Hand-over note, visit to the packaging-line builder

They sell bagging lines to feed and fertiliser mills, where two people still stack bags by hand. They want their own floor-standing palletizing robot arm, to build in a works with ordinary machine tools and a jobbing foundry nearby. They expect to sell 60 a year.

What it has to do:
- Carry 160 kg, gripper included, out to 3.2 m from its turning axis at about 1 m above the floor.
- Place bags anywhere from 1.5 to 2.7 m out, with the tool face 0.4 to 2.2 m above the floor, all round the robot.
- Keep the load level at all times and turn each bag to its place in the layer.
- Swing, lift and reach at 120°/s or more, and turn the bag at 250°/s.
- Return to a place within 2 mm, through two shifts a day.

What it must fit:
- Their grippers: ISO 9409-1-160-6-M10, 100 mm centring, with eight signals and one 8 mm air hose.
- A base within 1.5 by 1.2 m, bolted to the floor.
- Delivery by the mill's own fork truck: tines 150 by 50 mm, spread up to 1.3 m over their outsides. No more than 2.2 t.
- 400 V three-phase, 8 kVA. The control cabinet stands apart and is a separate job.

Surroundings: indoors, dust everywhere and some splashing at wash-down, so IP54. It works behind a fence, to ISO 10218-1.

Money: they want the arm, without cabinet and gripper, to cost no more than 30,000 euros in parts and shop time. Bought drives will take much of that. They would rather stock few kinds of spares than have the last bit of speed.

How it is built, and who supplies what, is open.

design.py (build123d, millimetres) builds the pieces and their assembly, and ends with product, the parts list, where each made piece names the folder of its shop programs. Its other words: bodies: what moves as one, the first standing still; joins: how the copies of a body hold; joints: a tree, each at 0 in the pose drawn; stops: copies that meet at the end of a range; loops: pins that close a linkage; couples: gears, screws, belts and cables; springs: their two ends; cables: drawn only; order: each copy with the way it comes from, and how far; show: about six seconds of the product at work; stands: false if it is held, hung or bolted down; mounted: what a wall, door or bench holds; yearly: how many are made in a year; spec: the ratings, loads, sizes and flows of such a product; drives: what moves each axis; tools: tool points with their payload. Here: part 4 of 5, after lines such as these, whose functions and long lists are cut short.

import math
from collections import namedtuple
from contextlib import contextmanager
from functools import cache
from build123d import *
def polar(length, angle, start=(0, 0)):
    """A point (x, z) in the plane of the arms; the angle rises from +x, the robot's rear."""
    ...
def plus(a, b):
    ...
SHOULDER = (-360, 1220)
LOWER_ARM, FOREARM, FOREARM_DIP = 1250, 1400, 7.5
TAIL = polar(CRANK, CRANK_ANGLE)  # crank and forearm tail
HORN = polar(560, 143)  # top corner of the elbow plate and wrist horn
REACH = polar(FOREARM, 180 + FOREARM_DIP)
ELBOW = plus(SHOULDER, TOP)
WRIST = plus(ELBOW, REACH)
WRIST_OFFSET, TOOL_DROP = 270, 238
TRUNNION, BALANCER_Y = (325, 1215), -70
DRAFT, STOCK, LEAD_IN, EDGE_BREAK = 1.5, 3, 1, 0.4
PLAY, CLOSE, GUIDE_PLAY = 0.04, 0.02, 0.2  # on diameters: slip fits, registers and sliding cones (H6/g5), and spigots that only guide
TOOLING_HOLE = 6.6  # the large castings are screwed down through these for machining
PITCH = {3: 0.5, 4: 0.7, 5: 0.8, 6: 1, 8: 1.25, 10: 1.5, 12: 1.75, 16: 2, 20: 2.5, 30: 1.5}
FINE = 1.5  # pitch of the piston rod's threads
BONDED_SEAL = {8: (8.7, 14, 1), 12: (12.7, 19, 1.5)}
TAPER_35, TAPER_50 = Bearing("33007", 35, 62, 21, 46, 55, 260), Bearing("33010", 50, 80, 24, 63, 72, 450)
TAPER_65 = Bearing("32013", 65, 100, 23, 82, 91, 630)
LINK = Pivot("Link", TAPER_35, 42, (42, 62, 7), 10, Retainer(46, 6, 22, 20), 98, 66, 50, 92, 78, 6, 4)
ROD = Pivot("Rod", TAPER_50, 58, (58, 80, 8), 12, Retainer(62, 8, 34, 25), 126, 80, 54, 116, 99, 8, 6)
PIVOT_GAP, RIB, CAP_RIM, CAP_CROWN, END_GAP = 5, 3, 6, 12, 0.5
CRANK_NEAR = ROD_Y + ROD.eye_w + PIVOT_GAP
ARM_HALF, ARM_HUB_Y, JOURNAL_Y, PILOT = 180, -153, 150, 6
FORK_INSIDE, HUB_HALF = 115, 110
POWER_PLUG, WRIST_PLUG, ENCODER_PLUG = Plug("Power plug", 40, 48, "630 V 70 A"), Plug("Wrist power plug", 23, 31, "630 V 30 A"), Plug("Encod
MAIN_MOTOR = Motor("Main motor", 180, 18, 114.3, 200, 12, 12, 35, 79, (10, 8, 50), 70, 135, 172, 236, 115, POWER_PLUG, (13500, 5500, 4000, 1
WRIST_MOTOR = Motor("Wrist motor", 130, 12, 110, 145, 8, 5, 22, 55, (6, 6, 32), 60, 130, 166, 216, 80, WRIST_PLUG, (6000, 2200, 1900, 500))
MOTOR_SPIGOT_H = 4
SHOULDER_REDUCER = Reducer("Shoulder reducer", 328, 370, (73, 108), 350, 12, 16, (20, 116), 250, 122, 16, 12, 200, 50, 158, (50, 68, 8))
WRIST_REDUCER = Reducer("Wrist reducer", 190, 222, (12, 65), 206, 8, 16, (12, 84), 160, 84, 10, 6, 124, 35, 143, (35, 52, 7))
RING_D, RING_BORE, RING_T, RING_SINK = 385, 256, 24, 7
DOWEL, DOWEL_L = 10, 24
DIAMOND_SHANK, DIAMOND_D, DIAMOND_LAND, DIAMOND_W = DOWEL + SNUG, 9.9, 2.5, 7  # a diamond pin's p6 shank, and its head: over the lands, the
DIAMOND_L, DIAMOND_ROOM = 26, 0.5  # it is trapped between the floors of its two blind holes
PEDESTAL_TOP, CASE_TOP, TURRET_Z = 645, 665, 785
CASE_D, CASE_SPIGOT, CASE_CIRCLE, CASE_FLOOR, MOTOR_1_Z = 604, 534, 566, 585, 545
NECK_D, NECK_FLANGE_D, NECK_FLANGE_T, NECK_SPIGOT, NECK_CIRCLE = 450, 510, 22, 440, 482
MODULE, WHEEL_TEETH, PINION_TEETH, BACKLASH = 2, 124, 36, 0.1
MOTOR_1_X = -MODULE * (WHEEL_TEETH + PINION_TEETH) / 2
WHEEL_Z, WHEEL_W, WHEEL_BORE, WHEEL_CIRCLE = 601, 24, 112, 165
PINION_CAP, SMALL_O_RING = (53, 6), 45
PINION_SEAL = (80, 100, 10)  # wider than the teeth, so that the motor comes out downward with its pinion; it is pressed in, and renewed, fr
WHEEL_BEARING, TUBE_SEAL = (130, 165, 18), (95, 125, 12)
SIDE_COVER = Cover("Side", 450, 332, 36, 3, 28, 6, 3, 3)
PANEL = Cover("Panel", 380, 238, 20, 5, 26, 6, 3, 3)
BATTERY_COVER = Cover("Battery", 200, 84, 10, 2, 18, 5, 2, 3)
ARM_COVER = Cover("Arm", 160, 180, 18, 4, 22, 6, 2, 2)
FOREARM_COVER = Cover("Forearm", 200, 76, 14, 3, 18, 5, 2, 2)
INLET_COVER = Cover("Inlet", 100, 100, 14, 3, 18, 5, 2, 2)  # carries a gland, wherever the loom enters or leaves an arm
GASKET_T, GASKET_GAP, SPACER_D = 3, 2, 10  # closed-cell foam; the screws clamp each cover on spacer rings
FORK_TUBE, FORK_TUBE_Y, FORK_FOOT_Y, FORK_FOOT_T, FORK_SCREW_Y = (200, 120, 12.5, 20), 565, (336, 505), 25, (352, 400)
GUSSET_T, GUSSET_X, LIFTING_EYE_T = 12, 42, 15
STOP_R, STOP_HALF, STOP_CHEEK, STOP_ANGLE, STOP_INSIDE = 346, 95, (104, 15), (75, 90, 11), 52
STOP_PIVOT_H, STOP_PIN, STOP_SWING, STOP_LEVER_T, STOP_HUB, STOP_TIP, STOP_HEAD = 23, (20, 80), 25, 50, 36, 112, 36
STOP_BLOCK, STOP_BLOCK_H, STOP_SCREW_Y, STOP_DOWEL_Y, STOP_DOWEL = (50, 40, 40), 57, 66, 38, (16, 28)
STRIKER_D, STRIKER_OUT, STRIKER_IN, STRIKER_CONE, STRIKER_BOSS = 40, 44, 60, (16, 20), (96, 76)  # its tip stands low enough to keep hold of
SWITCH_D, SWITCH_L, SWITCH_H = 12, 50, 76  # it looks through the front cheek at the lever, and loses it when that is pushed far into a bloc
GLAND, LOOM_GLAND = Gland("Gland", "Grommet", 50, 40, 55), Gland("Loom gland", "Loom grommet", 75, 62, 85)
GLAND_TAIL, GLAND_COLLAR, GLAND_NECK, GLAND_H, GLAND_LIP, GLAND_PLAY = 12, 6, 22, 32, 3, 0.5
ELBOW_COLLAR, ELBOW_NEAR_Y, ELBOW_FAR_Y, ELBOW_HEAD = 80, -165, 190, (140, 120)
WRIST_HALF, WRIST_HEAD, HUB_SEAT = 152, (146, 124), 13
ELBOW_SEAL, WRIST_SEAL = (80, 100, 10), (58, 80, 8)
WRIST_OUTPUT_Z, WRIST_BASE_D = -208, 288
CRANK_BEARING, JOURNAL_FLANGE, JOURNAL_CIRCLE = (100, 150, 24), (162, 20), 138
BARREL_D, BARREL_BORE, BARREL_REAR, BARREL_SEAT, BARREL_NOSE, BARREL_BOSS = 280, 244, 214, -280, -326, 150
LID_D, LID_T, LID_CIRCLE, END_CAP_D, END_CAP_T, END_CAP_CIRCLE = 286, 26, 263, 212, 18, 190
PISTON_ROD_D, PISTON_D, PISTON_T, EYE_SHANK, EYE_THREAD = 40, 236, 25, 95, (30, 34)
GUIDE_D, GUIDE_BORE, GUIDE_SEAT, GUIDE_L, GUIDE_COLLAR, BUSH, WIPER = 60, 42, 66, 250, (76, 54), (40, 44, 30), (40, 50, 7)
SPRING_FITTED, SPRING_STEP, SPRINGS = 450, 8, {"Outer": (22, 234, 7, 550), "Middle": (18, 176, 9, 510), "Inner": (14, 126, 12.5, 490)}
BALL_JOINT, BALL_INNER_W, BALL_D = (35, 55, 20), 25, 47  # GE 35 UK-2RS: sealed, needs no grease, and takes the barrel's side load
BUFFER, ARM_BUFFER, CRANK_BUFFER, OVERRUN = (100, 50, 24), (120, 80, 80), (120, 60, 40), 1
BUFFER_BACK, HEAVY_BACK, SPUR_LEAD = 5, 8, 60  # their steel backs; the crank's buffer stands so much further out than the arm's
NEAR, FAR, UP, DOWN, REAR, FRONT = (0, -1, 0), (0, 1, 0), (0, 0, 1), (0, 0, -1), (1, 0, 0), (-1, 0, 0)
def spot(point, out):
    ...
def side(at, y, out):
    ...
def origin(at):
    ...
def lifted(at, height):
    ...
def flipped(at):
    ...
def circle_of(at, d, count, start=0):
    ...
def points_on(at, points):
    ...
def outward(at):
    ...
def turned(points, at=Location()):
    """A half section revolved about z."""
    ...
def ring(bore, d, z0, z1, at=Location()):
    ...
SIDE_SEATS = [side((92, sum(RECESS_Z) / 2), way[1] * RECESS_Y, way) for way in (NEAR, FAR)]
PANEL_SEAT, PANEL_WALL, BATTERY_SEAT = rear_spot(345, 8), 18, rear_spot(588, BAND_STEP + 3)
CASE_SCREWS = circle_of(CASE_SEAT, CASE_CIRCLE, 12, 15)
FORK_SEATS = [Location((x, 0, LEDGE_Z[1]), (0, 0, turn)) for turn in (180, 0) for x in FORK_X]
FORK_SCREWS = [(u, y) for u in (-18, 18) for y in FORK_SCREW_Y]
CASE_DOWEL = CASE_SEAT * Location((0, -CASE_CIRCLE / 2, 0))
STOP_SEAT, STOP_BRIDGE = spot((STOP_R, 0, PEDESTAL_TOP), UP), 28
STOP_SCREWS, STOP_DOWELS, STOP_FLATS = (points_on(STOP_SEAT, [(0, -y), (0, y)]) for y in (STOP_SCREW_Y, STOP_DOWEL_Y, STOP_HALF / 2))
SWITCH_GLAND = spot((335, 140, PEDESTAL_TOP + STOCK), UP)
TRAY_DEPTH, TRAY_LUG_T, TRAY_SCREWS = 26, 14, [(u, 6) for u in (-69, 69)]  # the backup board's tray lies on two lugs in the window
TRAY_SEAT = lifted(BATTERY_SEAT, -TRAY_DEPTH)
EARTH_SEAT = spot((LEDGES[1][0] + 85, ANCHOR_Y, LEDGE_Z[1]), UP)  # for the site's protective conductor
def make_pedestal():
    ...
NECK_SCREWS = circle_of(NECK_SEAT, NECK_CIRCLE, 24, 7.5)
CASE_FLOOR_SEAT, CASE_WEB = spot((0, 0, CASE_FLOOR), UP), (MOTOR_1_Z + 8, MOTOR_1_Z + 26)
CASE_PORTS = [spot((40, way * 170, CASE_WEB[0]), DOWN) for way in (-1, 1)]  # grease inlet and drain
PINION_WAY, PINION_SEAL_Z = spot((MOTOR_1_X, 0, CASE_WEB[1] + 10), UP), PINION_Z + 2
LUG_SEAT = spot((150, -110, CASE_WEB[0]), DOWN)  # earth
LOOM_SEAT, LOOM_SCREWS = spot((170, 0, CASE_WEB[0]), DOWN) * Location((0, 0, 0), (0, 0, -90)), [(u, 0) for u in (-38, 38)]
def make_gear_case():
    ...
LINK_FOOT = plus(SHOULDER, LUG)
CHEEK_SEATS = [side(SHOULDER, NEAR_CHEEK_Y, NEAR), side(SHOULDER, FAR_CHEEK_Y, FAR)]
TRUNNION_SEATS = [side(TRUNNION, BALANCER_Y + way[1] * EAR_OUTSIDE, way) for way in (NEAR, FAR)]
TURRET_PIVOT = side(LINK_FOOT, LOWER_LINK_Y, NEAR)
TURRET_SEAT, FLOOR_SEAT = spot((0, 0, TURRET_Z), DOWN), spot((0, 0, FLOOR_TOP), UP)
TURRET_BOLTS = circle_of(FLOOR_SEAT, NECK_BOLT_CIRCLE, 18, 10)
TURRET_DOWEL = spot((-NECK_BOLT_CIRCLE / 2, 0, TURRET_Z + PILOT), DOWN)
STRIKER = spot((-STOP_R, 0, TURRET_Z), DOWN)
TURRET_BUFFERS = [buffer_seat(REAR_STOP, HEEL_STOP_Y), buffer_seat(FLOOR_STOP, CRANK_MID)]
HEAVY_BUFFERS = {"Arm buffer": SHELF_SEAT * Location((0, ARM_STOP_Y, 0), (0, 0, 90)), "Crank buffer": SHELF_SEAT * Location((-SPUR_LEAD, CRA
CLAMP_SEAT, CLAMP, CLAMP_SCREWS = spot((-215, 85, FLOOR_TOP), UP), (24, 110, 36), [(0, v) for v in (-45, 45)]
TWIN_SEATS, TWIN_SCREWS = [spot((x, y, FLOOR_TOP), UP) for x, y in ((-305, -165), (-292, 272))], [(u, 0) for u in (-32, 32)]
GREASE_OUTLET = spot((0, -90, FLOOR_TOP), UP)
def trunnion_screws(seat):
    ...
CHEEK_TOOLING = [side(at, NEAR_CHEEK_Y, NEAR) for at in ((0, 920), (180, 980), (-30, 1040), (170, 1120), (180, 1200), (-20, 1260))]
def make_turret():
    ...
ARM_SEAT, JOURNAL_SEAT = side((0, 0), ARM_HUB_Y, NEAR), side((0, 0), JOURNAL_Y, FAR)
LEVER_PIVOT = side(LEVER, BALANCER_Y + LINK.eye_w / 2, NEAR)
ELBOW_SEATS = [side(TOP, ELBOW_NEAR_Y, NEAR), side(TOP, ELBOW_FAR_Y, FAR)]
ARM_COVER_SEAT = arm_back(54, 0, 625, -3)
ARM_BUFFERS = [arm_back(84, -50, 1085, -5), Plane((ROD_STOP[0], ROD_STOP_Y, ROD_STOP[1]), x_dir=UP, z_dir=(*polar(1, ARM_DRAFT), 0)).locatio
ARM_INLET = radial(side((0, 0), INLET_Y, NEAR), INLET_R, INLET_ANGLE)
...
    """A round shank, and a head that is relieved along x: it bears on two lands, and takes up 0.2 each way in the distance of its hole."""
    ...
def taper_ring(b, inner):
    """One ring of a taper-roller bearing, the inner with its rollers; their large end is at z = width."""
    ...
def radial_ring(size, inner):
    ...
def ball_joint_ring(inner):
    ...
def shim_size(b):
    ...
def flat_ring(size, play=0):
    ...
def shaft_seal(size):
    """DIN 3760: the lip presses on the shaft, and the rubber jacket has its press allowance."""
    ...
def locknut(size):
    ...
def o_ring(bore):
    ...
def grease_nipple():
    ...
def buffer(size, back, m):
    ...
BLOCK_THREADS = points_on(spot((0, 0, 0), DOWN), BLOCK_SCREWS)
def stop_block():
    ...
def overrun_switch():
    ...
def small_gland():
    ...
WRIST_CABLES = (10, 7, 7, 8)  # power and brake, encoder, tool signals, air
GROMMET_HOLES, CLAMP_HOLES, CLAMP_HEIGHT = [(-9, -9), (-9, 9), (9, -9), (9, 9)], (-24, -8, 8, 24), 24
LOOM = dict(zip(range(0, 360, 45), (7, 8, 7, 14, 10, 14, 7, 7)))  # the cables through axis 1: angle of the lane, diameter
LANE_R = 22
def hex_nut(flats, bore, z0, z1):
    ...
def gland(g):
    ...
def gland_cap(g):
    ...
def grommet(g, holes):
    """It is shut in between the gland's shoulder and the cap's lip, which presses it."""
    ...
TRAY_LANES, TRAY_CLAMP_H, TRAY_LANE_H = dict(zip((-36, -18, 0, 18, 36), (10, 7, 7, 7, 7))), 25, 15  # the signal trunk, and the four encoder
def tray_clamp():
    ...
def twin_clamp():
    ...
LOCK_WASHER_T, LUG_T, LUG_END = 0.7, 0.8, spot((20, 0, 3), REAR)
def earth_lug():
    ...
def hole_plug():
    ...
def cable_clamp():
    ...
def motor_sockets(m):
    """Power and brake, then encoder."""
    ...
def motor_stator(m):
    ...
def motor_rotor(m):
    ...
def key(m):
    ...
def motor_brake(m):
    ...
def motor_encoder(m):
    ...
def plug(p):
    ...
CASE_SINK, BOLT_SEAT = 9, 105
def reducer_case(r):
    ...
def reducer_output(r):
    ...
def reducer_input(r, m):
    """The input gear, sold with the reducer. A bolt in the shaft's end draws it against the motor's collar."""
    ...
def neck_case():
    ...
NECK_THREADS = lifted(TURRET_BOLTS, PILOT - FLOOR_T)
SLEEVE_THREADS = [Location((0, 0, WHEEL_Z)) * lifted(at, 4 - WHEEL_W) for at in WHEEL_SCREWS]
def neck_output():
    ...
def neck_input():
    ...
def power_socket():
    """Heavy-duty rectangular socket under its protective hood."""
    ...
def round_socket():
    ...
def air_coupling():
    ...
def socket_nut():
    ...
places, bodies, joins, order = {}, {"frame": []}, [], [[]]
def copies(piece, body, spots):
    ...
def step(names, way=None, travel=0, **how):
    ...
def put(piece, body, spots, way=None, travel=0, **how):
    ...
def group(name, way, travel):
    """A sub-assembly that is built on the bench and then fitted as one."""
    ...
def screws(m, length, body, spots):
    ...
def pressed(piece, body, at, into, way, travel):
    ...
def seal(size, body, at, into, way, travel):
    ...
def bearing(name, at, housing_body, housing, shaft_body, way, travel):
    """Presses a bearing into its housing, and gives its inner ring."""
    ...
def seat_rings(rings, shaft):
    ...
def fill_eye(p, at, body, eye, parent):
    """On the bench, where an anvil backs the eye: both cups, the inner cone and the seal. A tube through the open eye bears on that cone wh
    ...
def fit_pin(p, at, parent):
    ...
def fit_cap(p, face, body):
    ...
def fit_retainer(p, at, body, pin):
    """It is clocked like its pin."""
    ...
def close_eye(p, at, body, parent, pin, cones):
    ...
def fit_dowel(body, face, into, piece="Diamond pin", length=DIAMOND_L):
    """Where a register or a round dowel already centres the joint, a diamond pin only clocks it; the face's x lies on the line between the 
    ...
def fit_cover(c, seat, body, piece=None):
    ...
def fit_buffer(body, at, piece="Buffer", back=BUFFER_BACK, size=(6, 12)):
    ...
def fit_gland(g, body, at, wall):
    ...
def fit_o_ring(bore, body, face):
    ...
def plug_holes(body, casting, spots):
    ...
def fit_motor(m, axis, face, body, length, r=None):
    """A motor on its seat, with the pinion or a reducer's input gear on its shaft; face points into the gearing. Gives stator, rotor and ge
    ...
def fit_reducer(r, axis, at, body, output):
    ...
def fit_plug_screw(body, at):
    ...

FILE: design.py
def fit_clamp(body, at):
    put("Cable clamp", body, at, outward(at), 20)
    screws(6, 50, body, lifted(points_on(at, CLAMP_SCREWS), CLAMP[2]))


def fit_sockets(body, spots, wall):
    """Signal sockets and, last, an air coupling."""
    way = outward(spots[0])
    put("Round socket", body, spots[:-1], way, 25)
    put("Air coupling", body, spots[-1], way, 25)
    put("Socket nut", body, flipped(lifted(spots, -wall)), -way, 20)


def connector_panel(body, at):
    put("Connector panel", body, at)
    face, way = lifted(at, PANEL.t), outward(at)
    put("Power socket", body, points_on(face, [POWER_SOCKET_AT]), way, 30)
    screws(5, 12, body, lifted(points_on(points_on(face, [POWER_SOCKET_AT])[0], POWER_SOCKET_SCREWS), 6))
    fit_sockets(body, points_on(face, ROUND_SOCKETS), PANEL.t)


def inlet_cover(body, at):
    put("Inlet cover", body, at)
    fit_gland(GLAND, body, lifted(at, INLET_COVER.t), INLET_COVER.t)


AT_SHOULDER, AT_ELBOW, AT_WRIST, AT_CRANK_PIN, AT_LUG = (origin(at) for at in (SHOULDER, ELBOW, WRIST, plus(SHOULDER, TAIL), LINK_FOOT))
AT_HORN = origin(plus(ELBOW, HORN)) * Location((0, 0, 0), (0, -FOREARM_DIP, 0))
AT_BARREL = Location((TRUNNION[0], BALANCER_Y, TRUNNION[1]), (0, 90 - BALANCER_TILT, 0))
AT_ROD_EYE = Location((LEVER_AT[0], BALANCER_Y, LEVER_AT[1]), (0, -BALANCER_TILT, 0))
AT_AXIS_4 = AT_WRIST * Location((-WRIST_OFFSET, 0, WRIST_OUTPUT_Z))
AT_BRACKET = AT_WRIST * BRACKET_SEAT
TURN = lambda angle: Location((0, 0, 0), (0, 0, angle))

# Pedestal and fork pockets
put("Pedestal", "frame", Location())
for n, seat in enumerate(FORK_SEATS, 1):
    tube_top, upright = FORK_FOOT_T + FORK_TUBE[1], Location(Plane.YZ)
    with group(f"fork pocket {n}", UP, 700):
        foot = put("Fork foot", "frame", seat)[0]
        tube = put("Fork tube", "frame", seat * Location((0, FORK_TUBE_Y, FORK_FOOT_T + FORK_TUBE[1] / 2)), UP, 20)[0]
        joins.append([tube, foot, "weld"])  # MIG fillets
        for u in (-GUSSET_X, GUSSET_X):
            gusset = put("Fork gusset", "frame", seat * Location((u - GUSSET_T / 2, FORK_TUBE_Y - FORK_TUBE[0] / 2, FORK_FOOT_T)) * upright, UP, 130)[0]
            joins += [[gusset, foot, "weld"], [gusset, tube, "weld"]]
        eye = put("Lifting eye", "frame", seat * side((0, tube_top), FORK_TUBE_Y + FORK_TUBE[0] / 2 - FORK_TUBE[3] - 8, NEAR), UP, 20)[0]
        joins.append([eye, tube, "weld"])
    screws(16, 65, "frame", lifted(points_on(seat, FORK_SCREWS), FORK_FOOT_T))

screws(8, 16, "frame", [EARTH_SEAT])
fit_dowel("frame", CASE_DOWEL * TURN(90), "Pedestal-1")
for at in STOP_DOWELS:
    pressed("Stop dowel", "frame", lifted(at, STOP_ANGLE[2] - STOP_DOWEL[1]), "Pedestal-1", UP, STOP_DOWEL[1])
put("Switch gland", "frame", SWITCH_GLAND, UP, 15)

# Axis 1
with group("axis 1 drive", UP, 400):
    case = put("Gear case", "frame", Location())[0]
    seal(TUBE_SEAL, "frame", lifted(CASE_FLOOR_SEAT, -WHEEL_BEARING[2] - 2 - TUBE_SEAL[2]), case, UP, 120)
    seal(PINION_SEAL, "frame", Location((MOTOR_1_X, 0, PINION_SEAL_Z)), case, DOWN, 30)
    put("Plug screw M10", "frame", CASE_PORTS, DOWN, 20)
    MOTOR_1 = fit_motor(MAIN_MOTOR, 1, Location((MOTOR_1_X, 0, MOTOR_1_Z)) * TURN(90), "frame", 35)
    with group("loom bracket", DOWN, 20):
        put("Loom bracket", "frame", LOOM_SEAT)
        LOOM_AT = spot(tuple((LOOM_SEAT * bracket_holes(LOOM_BRACKET)[0]).position), REAR)
        fit_gland(LOOM_GLAND, "frame", LOOM_AT, BRACKET_T)
    screws(6, 12, "frame", lifted(points_on(LOOM_SEAT, LOOM_SCREWS), BRACKET_T))
    put("Earth lock washer", "frame", LUG_SEAT, DOWN, 10)
    EARTH_LUG = lifted(LUG_SEAT, LOCK_WASHER_T)
    put("Earth lug", "frame", EARTH_LUG, DOWN, 10)
    put("Earth screw", "frame", lifted(EARTH_LUG, LUG_T), DOWN, 15)
    with group("reducer 1", UP, 120):
        REDUCER_1 = step([copies(f"Base reducer {part}", body, Location())[0] for part, body in (("case", "frame"), ("output", "turret"), ("input", "centre gear"))])
        put(f"O-ring {NECK_SPIGOT - 5}x{O_RING}", "frame", Location((0, 0, CASE_TOP - 10)), in_place="opened")
        fit_o_ring(NECK_O_RING, "turret", Location((0, 0, TURRET_Z + PILOT)))
        wheel = put("Centre gear", "centre gear", Location((0, 0, WHEEL_Z)) * TURN(180 / WHEEL_TEETH), DOWN, 30)[0]
        screws(8, 35, "centre gear", [Location((0, 0, WHEEL_Z)) * TURN(180 / WHEEL_TEETH) * at for at in WHEEL_SCREWS])
        # The bearing is pressed on the gear's hub, against a tube in the reducer's bore; its outer ring then slides into the gear case.
        wheel_rings = step([copies(f"Bearing 61826 {part}", body, lifted(CASE_FLOOR_SEAT, -WHEEL_BEARING[2]))[0] for part, body in (("outer", "frame"), ("inner", "centre gear"))], DOWN, 30)
        seat_rings(wheel_rings[1:], wheel)
    places["Base reducer input"] = [TURN(180 / WHEEL_TEETH)]
    screws(12, 40, "frame", lifted(NECK_SCREWS, NECK_FLANGE_T))
screws(16, 40, "frame", lifted(CASE_SCREWS, CASE_TOP - PEDESTAL_TOP))
STOP_ENDS = [STOP_SEAT * TURN(turn) * Location((0, -STOP_HALF, 0)) for turn in (0, 180)]
STOP_PIVOT = spot((STOP_R, 0, PEDESTAL_TOP + STOP_PIVOT_H), REAR)
with group("stop bracket", UP, 30):
    angles = put("Stop bracket", "frame", STOP_ENDS)
    cheeks = [put(piece, "frame", STOP_SEAT * TURN(turn) * Plane.YZ.offset(STOP_INSIDE / 2).location, way, 20)[0] for piece, turn, way in (("Stop cheek", 0, REAR), ("Switch cheek", 180, FRONT))]
    joins += [[angle, cheek, "weld"] for angle in angles for cheek in cheeks]  # MIG fillets
    SWITCH_FACE = spot((STOP_R - STOP_INSIDE / 2 - END_GAP, 0, PEDESTAL_TOP + SWITCH_H), FRONT)
    put("Overrun switch", "frame", SWITCH_FACE, FRONT, 20)
    put("Switch nut", "frame", lifted(SWITCH_FACE, STOP_CHEEK[1] - END_GAP), FRONT, SWITCH_L)
screws(16, 40, "frame", lifted(STOP_SCREWS, STOP_ANGLE[2]))
STOP_BLOCKS = []
for end in STOP_ENDS:
    STOP_BLOCKS += put("Stop block", "frame", end * spot((0, STOP_ANGLE[2], STOP_BLOCK_H), FAR), UP, 60)
    screws(6, 20, "frame", points_on(end * spot((0, 0, STOP_BLOCK_H), NEAR), BLOCK_SCREWS))
put("Stop lever", "stop lever", lifted(STOP_PIVOT, -STOP_LEVER_T / 2) * TURN(-STOP_SWING), UP, 110)
stop_pin = pressed("Stop pin", "frame", lifted(STOP_PIVOT, -STOP_PIN[1] / 2), cheeks[0], REAR, STOP_PIN[1] + 5)
joins.append([stop_pin, cheeks[1], "press"])

# Turret and balancer barrel
fit_dowel("turret", flipped(TURRET_DOWEL), REDUCER_1[1])
with group("turret", UP, 60):
    put("Turret", "turret", Location())
    pressed("Striker", "turret", STRIKER, "Turret-1", DOWN, STRIKER_IN + 5)
    lug_pin = fit_pin(LINK, TURRET_PIVOT, "turret")
    for at in TURRET_BUFFERS:
        fit_buffer("turret", at)
    for piece, at in HEAVY_BUFFERS.items():
        fit_buffer("turret", at, piece, HEAVY_BACK, (8, 20))
    plug_holes("turret", "Turret-1", CHEEK_TOOLING)
    fit_clamp("turret", CLAMP_SEAT)
    put("Twin clamp", "turret", TWIN_SEATS, UP, 20)
    screws(6, 50, "turret", [lifted(at, CLAMP[2]) for seat in TWIN_SEATS for at in points_on(seat, TWIN_SCREWS)])
    put("Plug screw M10", "turret", GREASE_OUTLET, UP, 20)
screws(16, 60, "turret", TURRET_BOLTS)
pressed("Cable tube", "turret", FLOOR_SEAT, "Turret-1", UP, 330)
with group("balancer", UP, 400):  # a press closes the lid on the springs
    put("Barrel", "barrel", AT_BARREL)
    plug_holes("barrel", "Barrel-1", [AT_BARREL * lifted(at, -14) for at in BARREL_TOOLING])
    along = outward(AT_BARREL)
    nose = lifted(AT_BARREL, BARREL_NOSE)
    with group("guide tube", -along, GUIDE_L + 10):
        put("Guide tube", "barrel", nose)
        for z, way in zip(BUSH_Z, (-along, along)):
            pressed("Guide bush", "barrel", lifted(nose, z), "Guide tube-1", way, BUSH[2] + 10)
        pressed("Wiper", "barrel", flipped(lifted(nose, BUSH_Z[0])), "Guide tube-1", -along, 10)
        put("Grease nipple", "barrel", nose * GUIDE_PORT, outward(nose * GUIDE_PORT), 10)
    joins.append(["Guide tube-1", "Barrel-1", "press"])
    ball_rings = [bearing("GE35", AT_BARREL * flipped(s), "barrel", "Barrel-1", "turret", outward(s), 30) for s in BARREL_SEATS]
    for which, (*_, z) in zip(SPRINGS, spring_seats()):
        put(f"{which} spring", "barrel", lifted(AT_BARREL, BARREL_SEAT - z), along, 520)
    put("Piston", "piston", lifted(AT_BARREL, PISTON_Z), along, 90)
    put("Lid stud", "barrel", [AT_BARREL * lifted(at, -LID_STUD_IN) for at in LID_SCREWS[::4]], along, LID_STUD_IN + 5)
    put("Barrel lid", "barrel", AT_BARREL * BARREL_MOUTH, along, LID_STUD[1])
    put("Lid nut", "barrel", [AT_BARREL * lifted(at, LID_T) for at in LID_SCREWS[::4]], along, LID_STUD[1] - LID_STUD_IN - LID_T + 5)
    screws(8, 35, "barrel", [AT_BARREL * lifted(at, LID_T - LID_SINK) for k, at in enumerate(LID_SCREWS) if k % 4])
for seat, ring_ in zip(TRUNNION_SEATS, ball_rings):
    seat_rings([ring_], put("Trunnion pin", "turret", flipped(seat), outward(seat), 65)[0])
    screws(6, 16, "turret", lifted(trunnion_screws(seat), CAP_RIM))

# Lower arm, crank and push rod
with group("lower arm and crank", UP, 500):
    put("Lower arm", "lower arm", AT_SHOULDER)
    plug_holes("lower arm", "Lower arm-1", [AT_SHOULDER * at for at in ARM_TOOLING])
    fit_dowel("lower arm", output_dowel(SHOULDER_REDUCER, lifted(AT_SHOULDER * ARM_SEAT, -PILOT)), "Lower arm-1")
    lever_pin = fit_pin(LINK, AT_SHOULDER * LEVER_PIVOT, "lower arm")
    with group("rod eye", NEAR, 160):
        put("Rod eye", "piston", AT_ROD_EYE)
        cones = fill_eye(LINK, AT_ROD_EYE * EYE_PIVOT, "piston", "Rod eye-1", "lower arm")
    close_eye(LINK, AT_ROD_EYE * EYE_PIVOT, "piston", "lower arm", lever_pin, cones)
    fit_plug_screw("lower arm", grease_outlet(AT_SHOULDER * ARM_SEAT, *ARM_GREASE))
    put("Crank journal", "lower arm", AT_SHOULDER * JOURNAL_SEAT, FAR, 20)
    screws(12, 35, "lower arm", lifted(journal_screws(AT_SHOULDER * JOURNAL_SEAT), JOURNAL_FLANGE[1]))
    fit_cover(ARM_COVER, AT_SHOULDER * ARM_COVER_SEAT, "lower arm")
    for seat in (ARM_INLET, ARM_OUTLET):
        fit_cover(INLET_COVER, AT_SHOULDER * seat, "lower arm", inlet_cover)
    for at in ARM_BUFFERS:
        fit_buffer("lower arm", AT_SHOULDER * at)
    with group("crank", FAR, 120):
        put("Crank", "crank", AT_SHOULDER)
        fit_dowel("crank", output_dowel(SHOULDER_REDUCER, lifted(AT_SHOULDER * CRANK_SEAT, -PILOT)), "Crank-1")
        fit_plug_screw("crank", grease_outlet(AT_SHOULDER * CRANK_SEAT, *CRANK_GREASE))
        bearing("6020", side(SHOULDER, CRANK_NEAR, FAR), "crank", "Crank-1", "lower arm", NEAR, 30)
        crank_pin = fit_pin(ROD, AT_SHOULDER * CRANK_PIVOT, "crank")
        with group("push rod", NEAR, 90):
            put("Push rod", "push rod", AT_CRANK_PIN)
            rod_cones = [fill_eye(ROD, AT_CRANK_PIN * at, "push rod", "Push rod-1", parent) for at, parent in zip(ROD_PIVOTS, ("crank", "forearm"))]
        close_eye(ROD, AT_CRANK_PIN * ROD_PIVOTS[0], "push rod", "crank", crank_pin, rod_cones[0])

# Axes 2 and 3. Three registers, from the reducer over ring and plate to the motor, hold the input gear within 0.03 of the centre.
SHOULDER_DRIVES = {}
for axis, seat, output, down in ((2, CHEEK_SEATS[0], "lower arm", -90), (3, CHEEK_SEATS[1], "crank", 90)):
    r, way = SHOULDER_REDUCER, outward(seat)
    at, plate_at = lifted(seat, -r.flange[1]), lifted(seat, RING_T)
    reducer = fit_reducer(r, axis, at, "turret", output)
    screws(r.bolt, 130, output, output_bolts(r, lifted(at, BOLT_SEAT)))
    put("Reducer ring", "turret", seat, way, 60)
    screws(r.screw, 70, "turret", [seat * lifted(s, -RING_SINK) for s in RING_SCREWS])
    fit_o_ring(RING_BORE, "turret", plate_at)
    with group(f"motor plate {axis}", way, 30):
        motor_plate = put("Motor plate", "turret", plate_at)[0]
        seal(r.seal, "turret", flipped(lifted(plate_at, PLATE_SEAL_Z)), motor_plate, -way, 30)
        put("Grease nipple", "turret", plate_at * PLATE_PORTS[0], way, 10)
        put("Plug screw M6", "turret", plate_at * PLATE_PORTS[1], way, 12)
    screws(6, 30, "turret", [plate_at * lifted(s, -PLATE_SINK) for s in PLATE_SCREWS])
    SHOULDER_DRIVES[axis] = reducer, fit_motor(MAIN_MOTOR, axis, flipped(lifted(at, r.motor_face) * TURN(down)), "turret", 35, r)

# The balancer's rod is screwed into its eye, and its nut takes over the springs' preload
put("Piston rod", "piston", lifted(AT_BARREL, EYE_SHANK - BALANCER_SPAN), along, 750)
put(f"Locknut {PISTON_NUT[0]}", "piston", lifted(AT_BARREL, PISTON_Z + PISTON_T), along, 60)
END_CAP_SEAT = AT_BARREL * lifted(BARREL_MOUTH, LID_T)
put("End cap", "barrel", END_CAP_SEAT, along, 20)
screws(6, 20, "barrel", [END_CAP_SEAT * lifted(at, -END_CAP_SINK) for at in END_CAP_SCREWS])
put("Barrel vent", "barrel", END_CAP_SEAT * BARREL_VENT, along, 15)
fit_dowel("crank", AT_SHOULDER * WEIGHT_DOWELS[0], "Crank-1", "Dowel", DOWEL_L)
fit_dowel("crank", AT_SHOULDER * WEIGHT_DOWELS[1], "Crank-1")
with group("counterweight", FAR, 40):
    put("Counterweight", "crank", AT_SHOULDER)
    plug_holes("crank", "Counterweight-1", [AT_SHOULDER * flipped(lifted(at, STOCK - WEIGHT_WALL)) for at in WEIGHT_TOOLING])
screws(20, 70, "crank", [AT_SHOULDER * lifted(at, WEIGHT_WALL - STOCK) for at in WEIGHT_SCREWS])

# Elbow
with group("forearm", UP, 300):
    put("Forearm", "forearm", AT_ELBOW)
    plug_holes("forearm", "Forearm-1", [AT_ELBOW * at for at in FOREARM_TOOLING])
    for name, at, b, size, parent in (("Elbow", (0, 0), TAPER_65, ELBOW_SEAL, "lower arm"), ("Wrist", REACH, TAPER_50, WRIST_SEAL, "wrist")):
        for seat in [AT_ELBOW * s for s in hub_seats(at)]:
            if outward(seat).Y > 0:
                put(f"{name} spacer", parent, flipped(lifted(seat, -HUB_SEAT - b.width)), FAR, 2 * HUB_HALF)
            bearing(b.name, lifted(seat, -HUB_SEAT - b.width), "forearm", "Forearm-1", parent, outward(seat), 45)
            seal(size, "forearm", flipped(lifted(seat, -1)), "Forearm-1", outward(seat), 15)
    for seat in FOREARM_COVER_SEATS:
        fit_cover(FOREARM_COVER, AT_ELBOW * seat, "forearm")
    for seat in FOREARM_PORTS:
        fit_cover(INLET_COVER, AT_ELBOW * seat, "forearm", inlet_cover)
elbow_pin = put("Elbow pin", "lower arm", AT_SHOULDER * flipped(ELBOW_SEATS[1]), FAR, ELBOW_PIN_END + 5)[0]
screws(8, 20, "lower arm", lifted(circle_of(AT_SHOULDER * ELBOW_SEATS[1], ELBOW_HEAD[1], 6), CAP_RIM))
put("Elbow sleeve", "lower arm", side(ELBOW, -BEARING_Y, NEAR), NEAR, 160)
with group("elbow plate", NEAR, 100):
    put("Elbow plate", "elbow plate", AT_ELBOW)
    cones = fill_eye(ROD, AT_ELBOW * PLATE_EYE, "elbow plate", "Elbow plate-1", "lower arm")
    plate_pin = fit_pin(LINK, AT_ELBOW * PLATE_REAR_PIVOT, "elbow plate")
close_eye(ROD, AT_ELBOW * PLATE_EYE, "elbow plate", "lower arm", elbow_pin, cones)
close_eye(ROD, AT_ELBOW * TAIL_PIVOT, "push rod", "forearm", fit_pin(ROD, AT_ELBOW * TAIL_PIVOT, "forearm"), rod_cones[1])

# Wrist and axis 4
with group("wrist", FRONT, 200):
    r = WRIST_REDUCER
    put("Wrist housing", "wrist", AT_WRIST)
    seal(r.seal, "wrist", flipped(lifted(AT_AXIS_4, r.motor_face - MOTOR_SPIGOT_H - 1 - END_GAP)), "Wrist housing-1", UP, 30)  # the motor's spigot backs it
    REDUCER_4 = fit_reducer(r, 4, AT_AXIS_4, "wrist", "flange")
    screws(r.screw, 60, "wrist", circle_of(flipped(lifted(AT_AXIS_4, r.flange[0] + CASE_SINK)), r.circle, r.screws))
    fit_dowel("flange", output_dowel(r, flipped(AT_AXIS_4)), REDUCER_4[1])
    put("Tool flange", "flange", lifted(AT_AXIS_4, -TOOL_T), DOWN, 30)
    screws(r.bolt, 35, "flange", output_bolts(r, flipped(lifted(AT_AXIS_4, TOOL_SINK - TOOL_T))))
    fit_plug_screw("flange", lifted(AT_AXIS_4, -TOOL_T) * TOOL_GREASE)
    put("Grease nipple", "wrist", AT_WRIST * WRIST_PORTS[0], UP, 10)
    put("Plug screw M6", "wrist", AT_WRIST * WRIST_PORTS[1], UP, 12)
    MOTOR_4 = fit_motor(WRIST_MOTOR, 4, flipped(lifted(AT_AXIS_4, r.motor_face) * TURN(90)), "wrist", 25, r)
    fit_clamp("wrist", AT_WRIST * WRIST_CLAMP_SEAT)
    with group("tool sockets", FAR, 20):
        put("Tool bracket", "wrist", AT_BRACKET)
        fit_sockets("wrist", [AT_BRACKET * at for at in bracket_holes(TOOL_BRACKET)], BRACKET_T)
    screws(6, 12, "wrist", lifted(points_on(AT_BRACKET, BRACKET_SCREWS), BRACKET_T))
wrist_pin = put("Wrist pin", "wrist", AT_WRIST * flipped(WRIST_SEATS[0]), NEAR, WRIST_PIN_END + 5)[0]
screws(8, 20, "wrist", lifted(circle_of(AT_WRIST * WRIST_SEATS[0], WRIST_HEAD[1], 6, 30), CAP_RIM))
put("Wrist sleeve", "wrist", side(WRIST, BEARING_Y, FAR), FAR, 60)
fit_retainer(ROD, side(WRIST, WRIST_RETAINER_Y, FAR), "wrist", wrist_pin)
fit_cap(ROD, AT_WRIST * WRIST_SEATS[1], "wrist")

# Levelling links
with group("lower link", NEAR, 90):
    put("Lower link", "lower link", AT_LUG)
    link_cones = [fill_eye(LINK, AT_LUG * at, "lower link", "Lower link-1", parent) for at, parent in zip(LOWER_PIVOTS, ("turret", "elbow plate"))]
for at, parent, pin, cones in zip(LOWER_PIVOTS, ("turret", "elbow plate"), (lug_pin, plate_pin), link_cones):
    close_eye(LINK, AT_LUG * at, "lower link", parent, pin, cones)
with group("upper link", UP, 150):
    put("Upper link", "upper link", AT_HORN)
    link_cones = [fill_eye(LINK, AT_HORN * at, "upper link", "Upper link-1", parent) for at, parent in zip(UPPER_PIVOTS, ("elbow plate", "wrist"))]
for at, pin_at, parent, cones in zip(UPPER_PIVOTS, (AT_ELBOW * PLATE_TOP_PIVOT, AT_WRIST * HORN_PIVOT), ("elbow plate", "wrist"), link_cones):
    close_eye(LINK, AT_HORN * at, "upper link", parent, fit_pin(LINK, pin_at, parent), cones)

# Backup board and covers
AT_TRAY, AT_BOARD = flipped(lifted(TRAY_SEAT, BRACKET_T)), lifted(TRAY_SEAT, STANDOFF[1])
AT_TRAY_CLAMP = AT_TRAY * TRAY_CLAMP_SEAT
with group("board tray", outward(TRAY_SEAT), TRAY.leg + 40):
    tray = put("Board tray", "frame", AT_TRAY)[0]
    for at in points_on(TRAY_SEAT, BOARD_HOLES):
        pressed("Standoff", "frame", at, tray, -outward(at), 12)
    for at in flipped(lifted(points_on(AT_TRAY_CLAMP, TRAY_CLAMP_SCREWS), -BRACKET_T)):
        pressed("Clinch nut", "frame", at, tray, outward(at), 10)
    put("Backup board", "frame", AT_BOARD, outward(AT_BOARD), 15)
    screws(3, 6, "frame", points_on(lifted(AT_BOARD, BOARD[2]), BOARD_HOLES))
    put("Tray clamp", "frame", AT_TRAY_CLAMP, outward(AT_TRAY_CLAMP), 20)
    screws(5, 30, "frame", lifted(points_on(AT_TRAY_CLAMP, TRAY_CLAMP_SCREWS), TRAY_CLAMP_H))
screws(6, 16, "frame", lifted(points_on(TRAY_SEAT, TRAY_SCREWS), BRACKET_T))
fit_cover(PANEL, PANEL_SEAT, "frame", connector_panel)
fit_cover(BATTERY_COVER, BATTERY_SEAT, "frame")
for seat in SIDE_SEATS:
    fit_cover(SIDE_COVER, seat, "frame")

def placed(name, shape):
    return [at * shape for at in places[name]]


if __name__ == "__main__":
    assembly = Compound(children=[
        *placed("Pedestal", make_pedestal()),  # Pedestal
        *placed("Fork foot", make_fork_foot()),  # Fork foot
        *placed("Fork tube", make_fork_tube()),  # Fork tube
        *placed("Fork gusset", make_fork_gusset()),  # Fork gusset
        *placed("Lifting eye", make_lifting_eye()),  # Lifting eye
        *placed("Gear case", make_gear_case()),  # Gear case
        *placed("Pinion", make_pinion()),  # Pinion
        *placed("Pinion cap", make_pinion_cap()),  # Pinion cap
        *placed("Loom bracket", make_bracket(LOOM_BRACKET)),  # Loom bracket
        *placed("Centre gear", make_centre_gear()),  # Centre gear
        *placed("Stop bracket", make_stop_bracket()),  # Stop bracket
        *placed("Stop cheek", make_stop_cheek()),  # Stop cheek
        *placed("Switch cheek", make_switch_cheek()),  # Switch cheek
        *placed("Stop lever", make_stop_lever()),  # Stop lever
        *placed("Turret", make_turret()),  # Turret
        *placed("Striker", make_striker()),  # Striker
        *placed("Link pin", make_pin(LINK)),  # Link pin
        *placed("Cable tube", make_cable_tube()),  # Cable tube
        *placed("Barrel", make_barrel()),  # Barrel
        *placed("Guide tube", make_guide_tube()),  # Guide tube
        *placed("Outer spring", make_spring("Outer")),  # Outer spring
        *placed("Middle spring", make_spring("Middle")),  # Middle spring
        *placed("Inner spring", make_spring("Inner")),  # Inner spring
        *placed("Piston", make_piston()),  # Piston
        *placed("Barrel lid", make_barrel_lid()),  # Barrel lid
        *placed("Trunnion pin", make_trunnion_pin()),  # Trunnion pin
        *placed("Lower arm", make_lower_arm()),  # Lower arm
        *placed("Rod eye", make_rod_eye()),  # Rod eye
        *placed("Link retainer", make_retainer(LINK)),  # Link retainer
        *placed("Link cap", make_cap(LINK)),  # Link cap
        *placed("Crank journal", make_crank_journal()),  # Crank journal
        *placed("Arm gasket", make_gasket(ARM_COVER)),  # Arm gasket
        *placed("Arm cover", make_cover(ARM_COVER)),  # Arm cover
        *placed("Inlet gasket", make_gasket(INLET_COVER)),  # Inlet gasket
        *placed("Inlet cover", make_inlet_cover()),  # Inlet cover
        *placed("Crank", make_crank()),  # Crank
        *placed("Rod pin", make_pin(ROD)),  # Rod pin
        *placed("Push rod", make_push_rod()),  # Push rod
        *placed("Rod retainer", make_retainer(ROD)),  # Rod retainer
        *placed("Rod cap", make_cap(ROD)),  # Rod cap
        *placed("Reducer ring", make_reducer_ring()),  # Reducer ring
        *placed("Motor plate", make_motor_plate()),  # Motor plate
        *placed("Piston rod", make_piston_rod()),  # Piston rod
        *placed("End cap", make_end_cap()),  # End cap
        *placed("Counterweight", make_counterweight()),  # Counterweight
        *placed("Forearm", make_forearm()),  # Forearm
        *placed("Forearm gasket", make_gasket(FOREARM_COVER)),  # Forearm gasket
        *placed("Forearm cover", make_cover(FOREARM_COVER)),  # Forearm cover
        *placed("Elbow spacer", make_elbow_spacer()),  # Elbow spacer
        *placed("Wrist spacer", make_wrist_spacer()),  # Wrist spacer
        *placed("Elbow pin", make_elbow_pin()),  # Elbow pin
        *placed("Elbow sleeve", make_elbow_sleeve()),  # Elbow sleeve
        *placed("Elbow plate", make_elbow_plate()),  # Elbow plate
        *placed("Wrist housing", make_wrist_housing()),  # Wrist housing
        *placed("Tool flange", make_tool_flange()),  # Tool flange
        *placed("Tool bracket", make_bracket(TOOL_BRACKET)),  # Tool bracket
        *placed("Wrist pin", make_wrist_pin()),  # Wrist pin
        *placed("Wrist sleeve", make_wrist_sleeve()),  # Wrist sleeve
        *placed("Lower link", make_lower_link()),  # Lower link
        *placed("Upper link", make_upper_link()),  # Upper link
        *placed("Panel gasket", make_gasket(PANEL)),  # Panel gasket
        *placed("Connector panel", make_connector_panel()),  # Connector panel
        *placed("Battery gasket", make_gasket(BATTERY_COVER)),  # Battery gasket
        *placed("Battery cover", make_cover(BATTERY_COVER)),  # Battery cover
        *placed("Board tray", make_board_tray()),  # Board tray
        *placed("Backup board", make_backup_board()),  # Backup board
        *placed("Side gasket", make_gasket(SIDE_COVER)),  # Side gasket
        *placed("Side cover", make_cover(SIDE_COVER, EDGE_BREAK)),  # Side cover
        *placed("Seal 95x125x12", shaft_seal(TUBE_SEAL)),  # Seal 95x125x12
        *placed("Bearing 61826 outer", radial_ring(WHEEL_BEARING, inner=False)),  # Bearing 61826 outer
        *placed("Bearing 61826 inner", radial_ring(WHEEL_BEARING, inner=True)),  # Bearing 61826 inner
        *placed("Seal 80x100x10", shaft_seal(PINION_SEAL)),  # Seal 80x100x10
        *placed("Plug screw M10", set_screw(10, 12)),  # Plug screw M10
        *placed("Main motor stator", motor_stator(MAIN_MOTOR)),  # Main motor stator
        *placed("Main motor rotor", motor_rotor(MAIN_MOTOR)),  # Main motor rotor
        *placed("Main motor brake", motor_brake(MAIN_MOTOR)),  # Main motor brake
        *placed("Main motor encoder", motor_encoder(MAIN_MOTOR)),  # Main motor encoder
        *placed("Main motor key", key(MAIN_MOTOR)),  # Main motor key
        *placed("O-ring 45x3", o_ring(SMALL_O_RING)),  # O-ring 45x3
        *placed("Bonded seal M12", flat_ring(BONDED_SEAL[12])),  # Bonded seal M12
        *placed("Bonded seal M8", flat_ring(BONDED_SEAL[8])),  # Bonded seal M8
        *placed("Power plug", plug(POWER_PLUG)),  # Power plug
        *placed("Wrist power plug", plug(WRIST_PLUG)),  # Wrist power plug
        *placed("Encoder plug", plug(ENCODER_PLUG)),  # Encoder plug
        *placed("Loom gland", gland(LOOM_GLAND)),  # Loom gland
        *placed("Loom gland locknut", hex_nut(LOOM_GLAND.flats, LOOM_GLAND.thread, 0, GLAND_COLLAR)),  # Loom gland locknut
        *placed("Loom grommet", grommet(LOOM_GLAND, [(polar(LANE_R, 90 - angle), d) for angle, d in LOOM.items()])),  # Loom grommet
        *placed("Loom gland cap", gland_cap(LOOM_GLAND)),  # Loom gland cap
        *placed("Earth lock washer", ring(6.4, 11, 0, LOCK_WASHER_T)),  # Earth lock washer
        *placed("Earth lug", earth_lug()),  # Earth lug
        *placed("Earth screw", screw(6, 10)),  # Earth screw
        *placed("Base reducer case", neck_case()),  # Base reducer case
        *placed("Base reducer output", neck_output()),  # Base reducer output
        *placed("Base reducer input", neck_input()),  # Base reducer input
        *placed("O-ring 435x3", o_ring(NECK_SPIGOT - 5)),  # O-ring 435x3
        *placed("O-ring 276x3", o_ring(NECK_O_RING)),  # O-ring 276x3
        *placed("Stop block", stop_block()),  # Stop block
        *placed("Stop pin", dowel(*STOP_PIN)),  # Stop pin
        *placed("Dowel", dowel(DOWEL, DOWEL_L)),  # Dowel
        *placed("Diamond pin", diamond_pin()),  # Diamond pin
        *placed("Stop dowel", dowel(*STOP_DOWEL)),  # Stop dowel
        *placed("Overrun switch", overrun_switch()),  # Overrun switch
        *placed("Switch nut", hex_nut(18, SWITCH_D, 0, 6)),  # Switch nut
        *placed("Switch gland", small_gland()),  # Switch gland
        *placed("Buffer", buffer(BUFFER, BUFFER_BACK, 6)),  # Buffer
        *placed("Arm buffer", buffer(ARM_BUFFER, HEAVY_BACK, 8)),  # Arm buffer
        *placed("Crank buffer", buffer(CRANK_BUFFER, HEAVY_BACK, 8)),  # Crank buffer
        *placed("Tray clamp", tray_clamp()),  # Tray clamp
        *placed("Cable clamp", cable_clamp()),  # Cable clamp
        *placed("Twin clamp", twin_clamp()),  # Twin clamp
        *placed("Guide bush", flat_ring(BUSH, 2 * PLAY)),  # Guide bush
        *placed("Wiper", shaft_seal(WIPER)),  # Wiper
        *placed("Bearing GE35 outer", ball_joint_ring(inner=False)),  # Bearing GE35 outer
        *placed("Bearing GE35 inner", ball_joint_ring(inner=True)),  # Bearing GE35 inner
        *placed("Lid stud", dowel(*LID_STUD)),  # Lid stud
        *placed("Lid nut", hex_nut(13, LID_STUD[0], 0, LID_NUT_H)),  # Lid nut
        *placed("Barrel vent", turned([(0, -10), (6, -10, 0.6), (6, 0), (8.5, 0), (8.5, 5, 1), (0, 5)])),  # Barrel vent
        *placed("Hole plug", hole_plug()),  # Hole plug
        *placed("Bearing 33007 outer", taper_ring(TAPER_35, inner=False)),  # Bearing 33007 outer
        *placed("Bearing 33007 inner", taper_ring(TAPER_35, inner=True)),  # Bearing 33007 inner
        *placed("Seal 42x62x7", shaft_seal(LINK.seal)),  # Seal 42x62x7
        *placed("Link shim ring", flat_ring(shim_size(TAPER_35), GUIDE_PLAY)),  # Link shim ring
        *placed("Spacer ring", ring(6.4, SPACER_D, 0, GASKET_GAP)),  # Spacer ring
        *placed("Gland", gland(GLAND)),  # Gland
        *placed("Gland locknut", hex_nut(GLAND.flats, GLAND.thread, 0, GLAND_COLLAR)),  # Gland locknut
        *placed("Grommet", grommet(GLAND, zip(GROMMET_HOLES, WRIST_CABLES))),  # Grommet
        *placed("Gland cap", gland_cap(GLAND)),  # Gland cap
        *placed("Bearing 6020 outer", radial_ring(CRANK_BEARING, inner=False)),  # Bearing 6020 outer
        *placed("Bearing 6020 inner", radial_ring(CRANK_BEARING, inner=True)),  # Bearing 6020 inner
        *placed("Bearing 33010 outer", taper_ring(TAPER_50, inner=False)),  # Bearing 33010 outer
        *placed("Bearing 33010 inner", taper_ring(TAPER_50, inner=True)),  # Bearing 33010 inner
        *placed("Seal 58x80x8", shaft_seal(ROD.seal)),  # Seal 58x80x8
        *placed("Rod shim ring", flat_ring(shim_size(TAPER_50), GUIDE_PLAY)),  # Rod shim ring
        *placed("Shoulder reducer case", reducer_case(SHOULDER_REDUCER)),  # Shoulder reducer case
        *placed("Shoulder reducer output", reducer_output(SHOULDER_REDUCER)),  # Shoulder reducer output
        *placed("Shoulder reducer input", reducer_input(SHOULDER_REDUCER, MAIN_MOTOR)),  # Shoulder reducer input
        *placed("O-ring 323x3", o_ring(SHOULDER_REDUCER.body - 5)),  # O-ring 323x3
        *placed("O-ring 165x3", o_ring(OUTPUT_O_RINGS[0])),  # O-ring 165x3
        *placed("O-ring 231x3", o_ring(OUTPUT_O_RINGS[1])),  # O-ring 231x3
        *placed("O-ring 256x3", o_ring(RING_BORE)),  # O-ring 256x3
        *placed("Seal 50x68x8", shaft_seal(SHOULDER_REDUCER.seal)),  # Seal 50x68x8
        *placed("Grease nipple", grease_nipple()),  # Grease nipple
        *placed("Plug screw M6", set_screw(6, 8)),  # Plug screw M6
        *placed("Locknut KMK8", locknut(PISTON_NUT)),  # Locknut KMK8
        *placed("Bearing 32013 outer", taper_ring(TAPER_65, inner=False)),  # Bearing 32013 outer
        *placed("Bearing 32013 inner", taper_ring(TAPER_65, inner=True)),  # Bearing 32013 inner
        *placed("Seal 35x52x7", shaft_seal(WRIST_REDUCER.seal)),  # Seal 35x52x7
        *placed("Wrist reducer case", reducer_case(WRIST_REDUCER)),  # Wrist reducer case
        *placed("Wrist reducer output", reducer_output(WRIST_REDUCER)),  # Wrist reducer output
        *placed("Wrist reducer input", reducer_input(WRIST_REDUCER, WRIST_MOTOR)),  # Wrist reducer input
        *placed("O-ring 185x3", o_ring(WRIST_REDUCER.body - 5)),  # O-ring 185x3
        *placed("Wrist motor stator", motor_stator(WRIST_MOTOR)),  # Wrist motor stator
        *placed("Wrist motor rotor", motor_rotor(WRIST_MOTOR)),  # Wrist motor rotor
        *placed("Wrist motor brake", motor_brake(WRIST_MOTOR)),  # Wrist motor brake
        *placed("Wrist motor encoder", motor_encoder(WRIST_MOTOR)),  # Wrist motor encoder
        *placed("Wrist motor key", key(WRIST_MOTOR)),  # Wrist motor key
        *placed("Round socket", round_socket()),  # Round socket
        *placed("Air coupling", air_coupling()),  # Air coupling
        *placed("Socket nut", socket_nut()),  # Socket nut
        *placed("Power socket", power_socket()),  # Power socket
        *placed("Standoff", ring(3, STANDOFF[0], 0, STANDOFF[1])),  # Standoff
        *placed("Clinch nut", turned([(2.5, -0.9), (CLINCH[0] / 2, -0.9), (CLINCH[0] / 2, 0), (CLINCH[1] / 2, 0), (CLINCH[1] / 2, 2), (2.5, 2)])),  # Clinch nut
        *placed("Screw M3x6", screw(3, 6)),  # Screw M3x6
        *placed("Screw M5x12", screw(5, 12)),  # Screw M5x12
        *placed("Screw M5x30", screw(5, 30)),  # Screw M5x30
        *placed("Screw M6x12", screw(6, 12)),  # Screw M6x12
        *placed("Screw M6x16", screw(6, 16)),  # Screw M6x16
        *placed("Screw M6x20", screw(6, 20)),  # Screw M6x20
        *placed("Screw M6x30", screw(6, 30)),  # Screw M6x30
        *placed("Screw M6x50", screw(6, 50)),  # Screw M6x50
        *placed("Screw M8x16", screw(8, 16)),  # Screw M8x16
        *placed("Screw M8x20", screw(8, 20)),  # Screw M8x20
        *placed("Screw M8x25", screw(8, 25)),  # Screw M8x25
        *placed("Screw M8x35", screw(8, 35)),  # Screw M8x35
        *placed("Screw M8x60", screw(8, 60)),  # Screw M8x60
        *placed("Screw M10x35", screw(10, 35)),  # Screw M10x35
        *placed("Screw M12x35", screw(12, 35)),  # Screw M12x35
        *placed("Screw M12x40", screw(12, 40)),  # Screw M12x40
        *placed("Screw M12x70", screw(12, 70)),  # Screw M12x70
        *placed("Screw M16x40", screw(16, 40)),  # Screw M16x40
        *placed("Screw M16x60", screw(16, 60)),  # Screw M16x60
        *placed("Screw M16x65", screw(16, 65)),  # Screw M16x65
        *placed("Screw M16x130", screw(16, 130)),  # Screw M16x130
        *placed("Screw M20x70", screw(20, 70)),  # Screw M20x70
    ])

ORANGE, DARK, GREY, BLACK = "#e8693a paint", "#454042 paint", "#8c8d90 paint", "#1c1c1e paint"
MADE = {
    ("cast iron", DARK): ["Pedestal", "Gear case"],
    ("cast iron", ORANGE): ["Counterweight"],
    ("ductile iron", ORANGE): ["Turret", "Lower arm", "Crank", "Push rod", "Lower link", "Upper link", "Elbow plate"],
    ("ductile iron", DARK): ["Barrel", "Rod eye"],
    ("steel C45", DARK): ["Barrel lid"],
    ("aluminium A356", ORANGE): ["Forearm", "Wrist housing"],  # in temper T6 from the foundry
    ("mild steel S235", ORANGE): ["Reducer ring", "Motor plate", "Arm cover", "Inlet cover"],
    ("aluminium 5052-H32", ORANGE): ["Forearm cover"],
    ("mild steel S235", DARK): ["Fork foot", "Fork gusset", "Lifting eye", "Side cover", "Connector panel", "Battery cover", "Tool bracket", "Loom bracket", "Board tray"],
    ("structural steel S355", DARK): ["Fork tube", "Stop bracket", "Stop cheek", "Switch cheek", "Guide tube"],
    ("structural steel S355", GREY): ["Stop lever"],
    ("structural steel S355", "blackened steel"): ["Link retainer", "Rod retainer"],
    ("mild steel S235", GREY): ["End cap", "Link cap", "Rod cap"],
    ("mild steel S235", "blackened steel"): ["Cable tube"],
    ("alloy steel 42CrMo4", "blackened steel"): ["Striker"],
    ("alloy steel 42CrMo4", GREY): ["Link pin", "Rod pin", "Elbow pin", "Wrist pin", "Trunnion pin"],
    ("steel C45", "blackened steel"): ["Elbow sleeve", "Wrist sleeve", "Elbow spacer", "Wrist spacer", "Crank journal", "Tool flange", "Piston", "Pinion cap"],
    ("hardened shaft steel", "steel"): ["Piston rod"],
    ("case-hardening steel 16MnCr5", "steel"): ["Centre gear", "Pinion"],
    ("spring steel", "blackened steel"): [f"{which} spring" for which in SPRINGS],
    ("foam", "black rubber"): [f"{c.name} gasket" for c in (SIDE_COVER, PANEL, BATTERY_COVER, ARM_COVER, INLET_COVER, FOREARM_COVER)],
    ("FR4", "green"): ["Backup board"],
}
pieces = {name: {"folder": name.lower().replace(" ", "_"), "material": material, "finish": finish} for (material, finish), names in MADE.items() for name in names}


def thread(male, d, pitch, at, length):
    """A thread that runs into the face of a spot."""
    return {"male": male, "d": d, "pitch": pitch, "from": list(at.position), "to": list(lifted(at, -length).position)}


def bought(name, sold_as, material, finish, grams, threads=()):
    pieces[name] = {"bought": sold_as, "material": material, "finish": finish, "grams": grams, **({"threads": list(threads)} if threads else {})}


pieces["Piston rod"]["threads"] = [thread(True, EYE_THREAD[0], FINE, Location((0, 0, -4)), EYE_THREAD[1] - 4), thread(True, PISTON_ROD_D, FINE, Location((0, 0, PISTON_ROD_L)), PISTON_THREAD)]
pieces["Rod eye"]["threads"] = [thread(False, EYE_THREAD[0], FINE, EYE_END, EYE_THREAD[1] + 4)]
pieces["Barrel"]["threads"] = [thread(False, LID_STUD[0], PITCH[8], at, 20) for at in LID_SCREWS[::4]]  # for the lid's studs
for name in places:
    kind, _, size = name.partition(" ")
    if kind == "Screw":
        pieces[name] = {"bought": f"ISO4762 {size}", "finish": "blackened steel"}
    elif kind == "Seal":
        lip = tuple(map(int, size.split("x")))
        compound = "FKM" if lip in (PINION_SEAL, SHOULDER_REDUCER.seal, WRIST_REDUCER.seal) else "NBR"  # on the motors' shafts the lips run at up to 12.6 m/s
        bought(name, f"radial shaft seal {size} {compound}", f"rubber {compound}", "black rubber", lip[1] // 3)
    elif kind == "O-ring":
        pieces[name] = {"bought": f"ORING {size}", "material": "rubber NBR"}
for m in (6, 10):
    pieces[f"Plug screw M{m}"] = {"bought": f"ISO4026 M{m}x{m + 2}"}
pieces.update({"Dowel": {"bought": f"ISO2338 {DOWEL}x{DOWEL_L}"}, "Stop pin": {"bought": "ISO2338 {}x{}".format(*STOP_PIN)}, "Standoff": {"bought": f"STANDOFF M3x{STANDOFF[1]}"},
               "Stop dowel": {"bought": "ISO2338 {}x{}".format(*STOP_DOWEL)}, "Clinch nut": {"bought": "CLINCH M5"}, "Switch nut": {"bought": f"ISO4035 M{SWITCH_D}x1"},
               "Switch gland": {"bought": "GLAND M12", "finish": "black plastic"}})
# A bearing is two pieces, with its rollers as part of the inner ring
for name, kind, size, grams in (*[(b.name, "taper roller", (b.bore, b.outer, b.width), b.grams) for b in (TAPER_35, TAPER_50, TAPER_65)],
                                ("61826", "ball", WHEEL_BEARING, 930), ("6020", "sealed C3 ball", CRANK_BEARING, 1250), ("GE35", "sealed maintenance-free spherical plain", BALL_JOINT, 230)):
    for part in ("inner", "outer"):
        bought(f"Bearing {name} {part}", "{} bearing {} {}x{}x{}".format(kind, name, *size), "bearing steel 100Cr6", "steel", grams / 2)
for p, grams in ((LINK, 15), (ROD, 25)):
    bought(f"{p.name} shim ring", "support ring with shims DIN 988 {}x{}x{}".format(*shim_size(p.bearing)), "spring steel", "steel", grams)
for m, size in BONDED_SEAL.items():
    bought(f"Bonded seal M{m}", "bonded seal washer {}x{}x{} with NBR lip".format(*size), "mild steel S235", "zinc steel", m / 8)
bought(f"Locknut {PISTON_NUT[0]}", f"self-locking shaft nut {PISTON_NUT[0]} M{PISTON_ROD_D}x{FINE}", "steel C45", "steel", 85, [thread(False, PISTON_ROD_D, FINE, Location((0, 0, PISTON_NUT[3])), PISTON_NUT[3])])
bought("Diamond pin", f"diamond locating pin, hardened and ground, shank {DOWEL} p6, head {DIAMOND_D}, {DIAMOND_L} long", "tool steel O1", "steel", 13)
bought("Guide bush", "wrapped bronze bush {}x{}x{} with grease pockets".format(*BUSH), "phosphor bronze", "bronze", 65)
bought("Wiper", "rod wiper seal {}x{}x{} NBR".format(*WIPER), "rubber NBR", "black rubber", 12)
bought("Lid stud", "threaded stud M{}x{}, class 8.8".format(*LID_STUD), "steel C45", "zinc steel", 48,
       [thread(True, LID_STUD[0], PITCH[8], Location((0, 0, end)), length) for end, length in ((LID_STUD_IN, LID_STUD_IN), (LID_STUD[1], LID_STUD[1] - LID_STUD_IN))])  # in the barrel, and for the nut
bought("Lid nut", "hex nut ISO 4032 M8, class 8", "steel C45", "zinc steel", 5, [thread(False, LID_STUD[0], PITCH[8], Location((0, 0, LID_NUT_H)), LID_NUT_H)])
bought("Barrel vent", f"pressure-equalising vent screw M12x{FINE} with membrane", "PA6", "black plastic", 3, [thread(True, 12, FINE, Location(), 10)])
MAIN_TORQUE, WRIST_TORQUE, TOP_RPM = (28.6, 71), (11.5, 29), 3000  # rated and peak, Nm
for m, kw, (rated, peak), brake in ((MAIN_MOTOR, 4.5, MAIN_TORQUE, 55), (WRIST_MOTOR, 1.8, WRIST_TORQUE, 20)):
    sold_as = f"AC servo motor {kw} kW 400 V, {rated} Nm, {peak} Nm peak, {TOP_RPM} rpm at most, with {brake} Nm 24 V brake, safety-rated absolute encoder and thermal protector"
    threads = ([], [thread(False, m.screw, PITCH[m.screw], Location((0, 0, m.shaft_l)), 2.5 * m.screw)], *[[thread(True, p.d, 1, lifted(at, 10), 10)] for p, at in motor_sockets(m).items()])
    for part, finish, grams, listed in zip(("stator", "rotor", "brake", "encoder"), (BLACK, "steel", "#55524f paint", "#77736f paint"), m.grams, threads):
        bought(f"{m.name} {part}", sold_as, "steel C45", finish, grams, listed)
    bought(f"{m.name} key", "parallel key DIN 6885 {}x{}x{}".format(*m.key), "steel C45", "steel", round(math.prod(m.key) * 0.0075))
for p in (POWER_PLUG, WRIST_PLUG, ENCODER_PLUG):
    bought(p.name, f"keyed circular plug M{p.d}, {p.rating}", "zinc", BLACK, round(p.d * p.length / 8), [thread(False, p.d, 1, Location((0, 0, 10)), 10)])
BASE_RATIO, SHOULDER_RATIO, WRIST_RATIO, EFFICIENCY = 37.34, 129, 57, 0.85
for name, sold_as, grams, threads in (
        ("Base reducer", f"hollow cycloidal reducer 500C, {BASE_RATIO}:1, 4900 Nm", (52000, 88000, 5000),
         ([], [thread(False, 16, 2, at, 32) for at in NECK_THREADS], [thread(False, 8, 1.25, at, 18) for at in SLEEVE_THREADS])),
        ("Shoulder reducer", f"cycloidal reducer 450E, {SHOULDER_RATIO}:1, 4410 Nm", (22000, 42000, 1400), ([], [], [])),
        ("Wrist reducer", f"cycloidal reducer 80E, {WRIST_RATIO}:1, 784 Nm", (4600, 8000, 600), ([], [thread(False, 10, 1.5, at, 22) for at in output_bolts(WRIST_REDUCER, TOOL_FACE)], []))):
    for part, finish, weight, listed in zip(("case", "output", "input"), (DARK, "steel", "steel"), grams, threads):
        bought(f"{name} {part}", sold_as, "alloy steel 42CrMo4", finish, weight, listed)
bought("Grease nipple", "grease nipple DIN 71412 A M6", "free-cutting steel 11SMnPb30", "zinc steel", 4, [thread(True, 6, 1, Location(), 6)])
bought("Stop block", "polyurethane stop block {}x{}x{}, 95 Shore A, on a tapped steel back".format(*STOP_BLOCK), "TPU", "#5a2018 plastic", 230, [thread(False, 6, 1, at, 10) for at in BLOCK_THREADS])
bought("Buffer", "polyurethane buffer plate {}x{}x{} on a steel back".format(*BUFFER), "TPU", "#5a2018 plastic", 280)
for name, size, grams in (("Arm buffer", ARM_BUFFER, 1380), ("Crank buffer", CRANK_BUFFER, 700)):
    bought(name, "solid polyurethane buffer {}x{}x{}, 90 Shore A, on a steel back".format(*size), "TPU", "#5a2018 plastic", grams)
bought("Overrun switch", f"inductive safety switch M{SWITCH_D}x1 24 V, two outputs, PL d, with lead", "stainless steel 304", "steel", 35, [thread(True, SWITCH_D, 1, Location((0, 0, SWITCH_L - 8)), SWITCH_L - 8)])
for g, count, grams in ((GLAND, "four", (28, 14, 4, 34)), (LOOM_GLAND, "eight", (62, 28, 11, 70))):
    size, neck = f"M{g.thread}x{FINE}", Location((0, 0, GLAND_NECK))
    bought(g.name, f"strain-relief cable gland {size}, body", "PA6", "black plastic", grams[0], [thread(True, g.thread, FINE, Location(), GLAND_TAIL), thread(True, g.thread, FINE, neck, GLAND_NECK - GLAND_COLLAR)])
    bought(f"{g.name} cap", f"strain-relief cable gland {size}, cap nut", "PA6", "black plastic", grams[1], [thread(False, g.thread, FINE, lifted(neck, 2), GLAND_NECK - GLAND_COLLAR - 2)])
    bought(f"{g.name} locknut", f"cable gland locknut {size}", "PA6", "black plastic", grams[2], [thread(False, g.thread, FINE, Location((0, 0, GLAND_COLLAR)), GLAND_COLLAR)])
    bought(g.grommet, f"split grommet insert for {count} cables, for gland {size}", "rubber EPDM", "black rubber", grams[3])
bought("Tray clamp", "split cable clamp block for five cables", "PA6", "black plastic", 65)
bought("Twin clamp", "split cable clamp block for two cables", "PA6", "black plastic", 140)
bought("Earth lug", "crimped ring terminal M6 for 4 mm2", "copper", "nickel", 2)
bought("Earth lock washer", "serrated lock washer DIN 6798 A M6", "spring steel", "zinc steel", 0.4)
pieces["Earth screw"] = {"bought": "ISO4762 M6x10", "finish": "zinc steel"}
bought("Hole plug", f"blanking plug {TOOLING_HOLE}", "rubber EPDM", ORANGE.replace("paint", "plastic"), 0.4)
bought("Spacer ring", f"spacer ring 6.4x{SPACER_D}x{GASKET_GAP}", "mild steel S235", "zinc steel", 0.7)
bought("Cable clamp", "split cable clamp block for four cables", "PA6", "black plastic", 90)
bought("Power socket", "heavy-duty socket with hood, 690 V 70 A, 4 motors, brakes and earth", "aluminium A380", BLACK, 950)
bought("Round socket", "keyed panel socket M20", "brass C360", BLACK, 45, [thread(True, ROUND_SOCKET_D, 1, Location(), 18)])
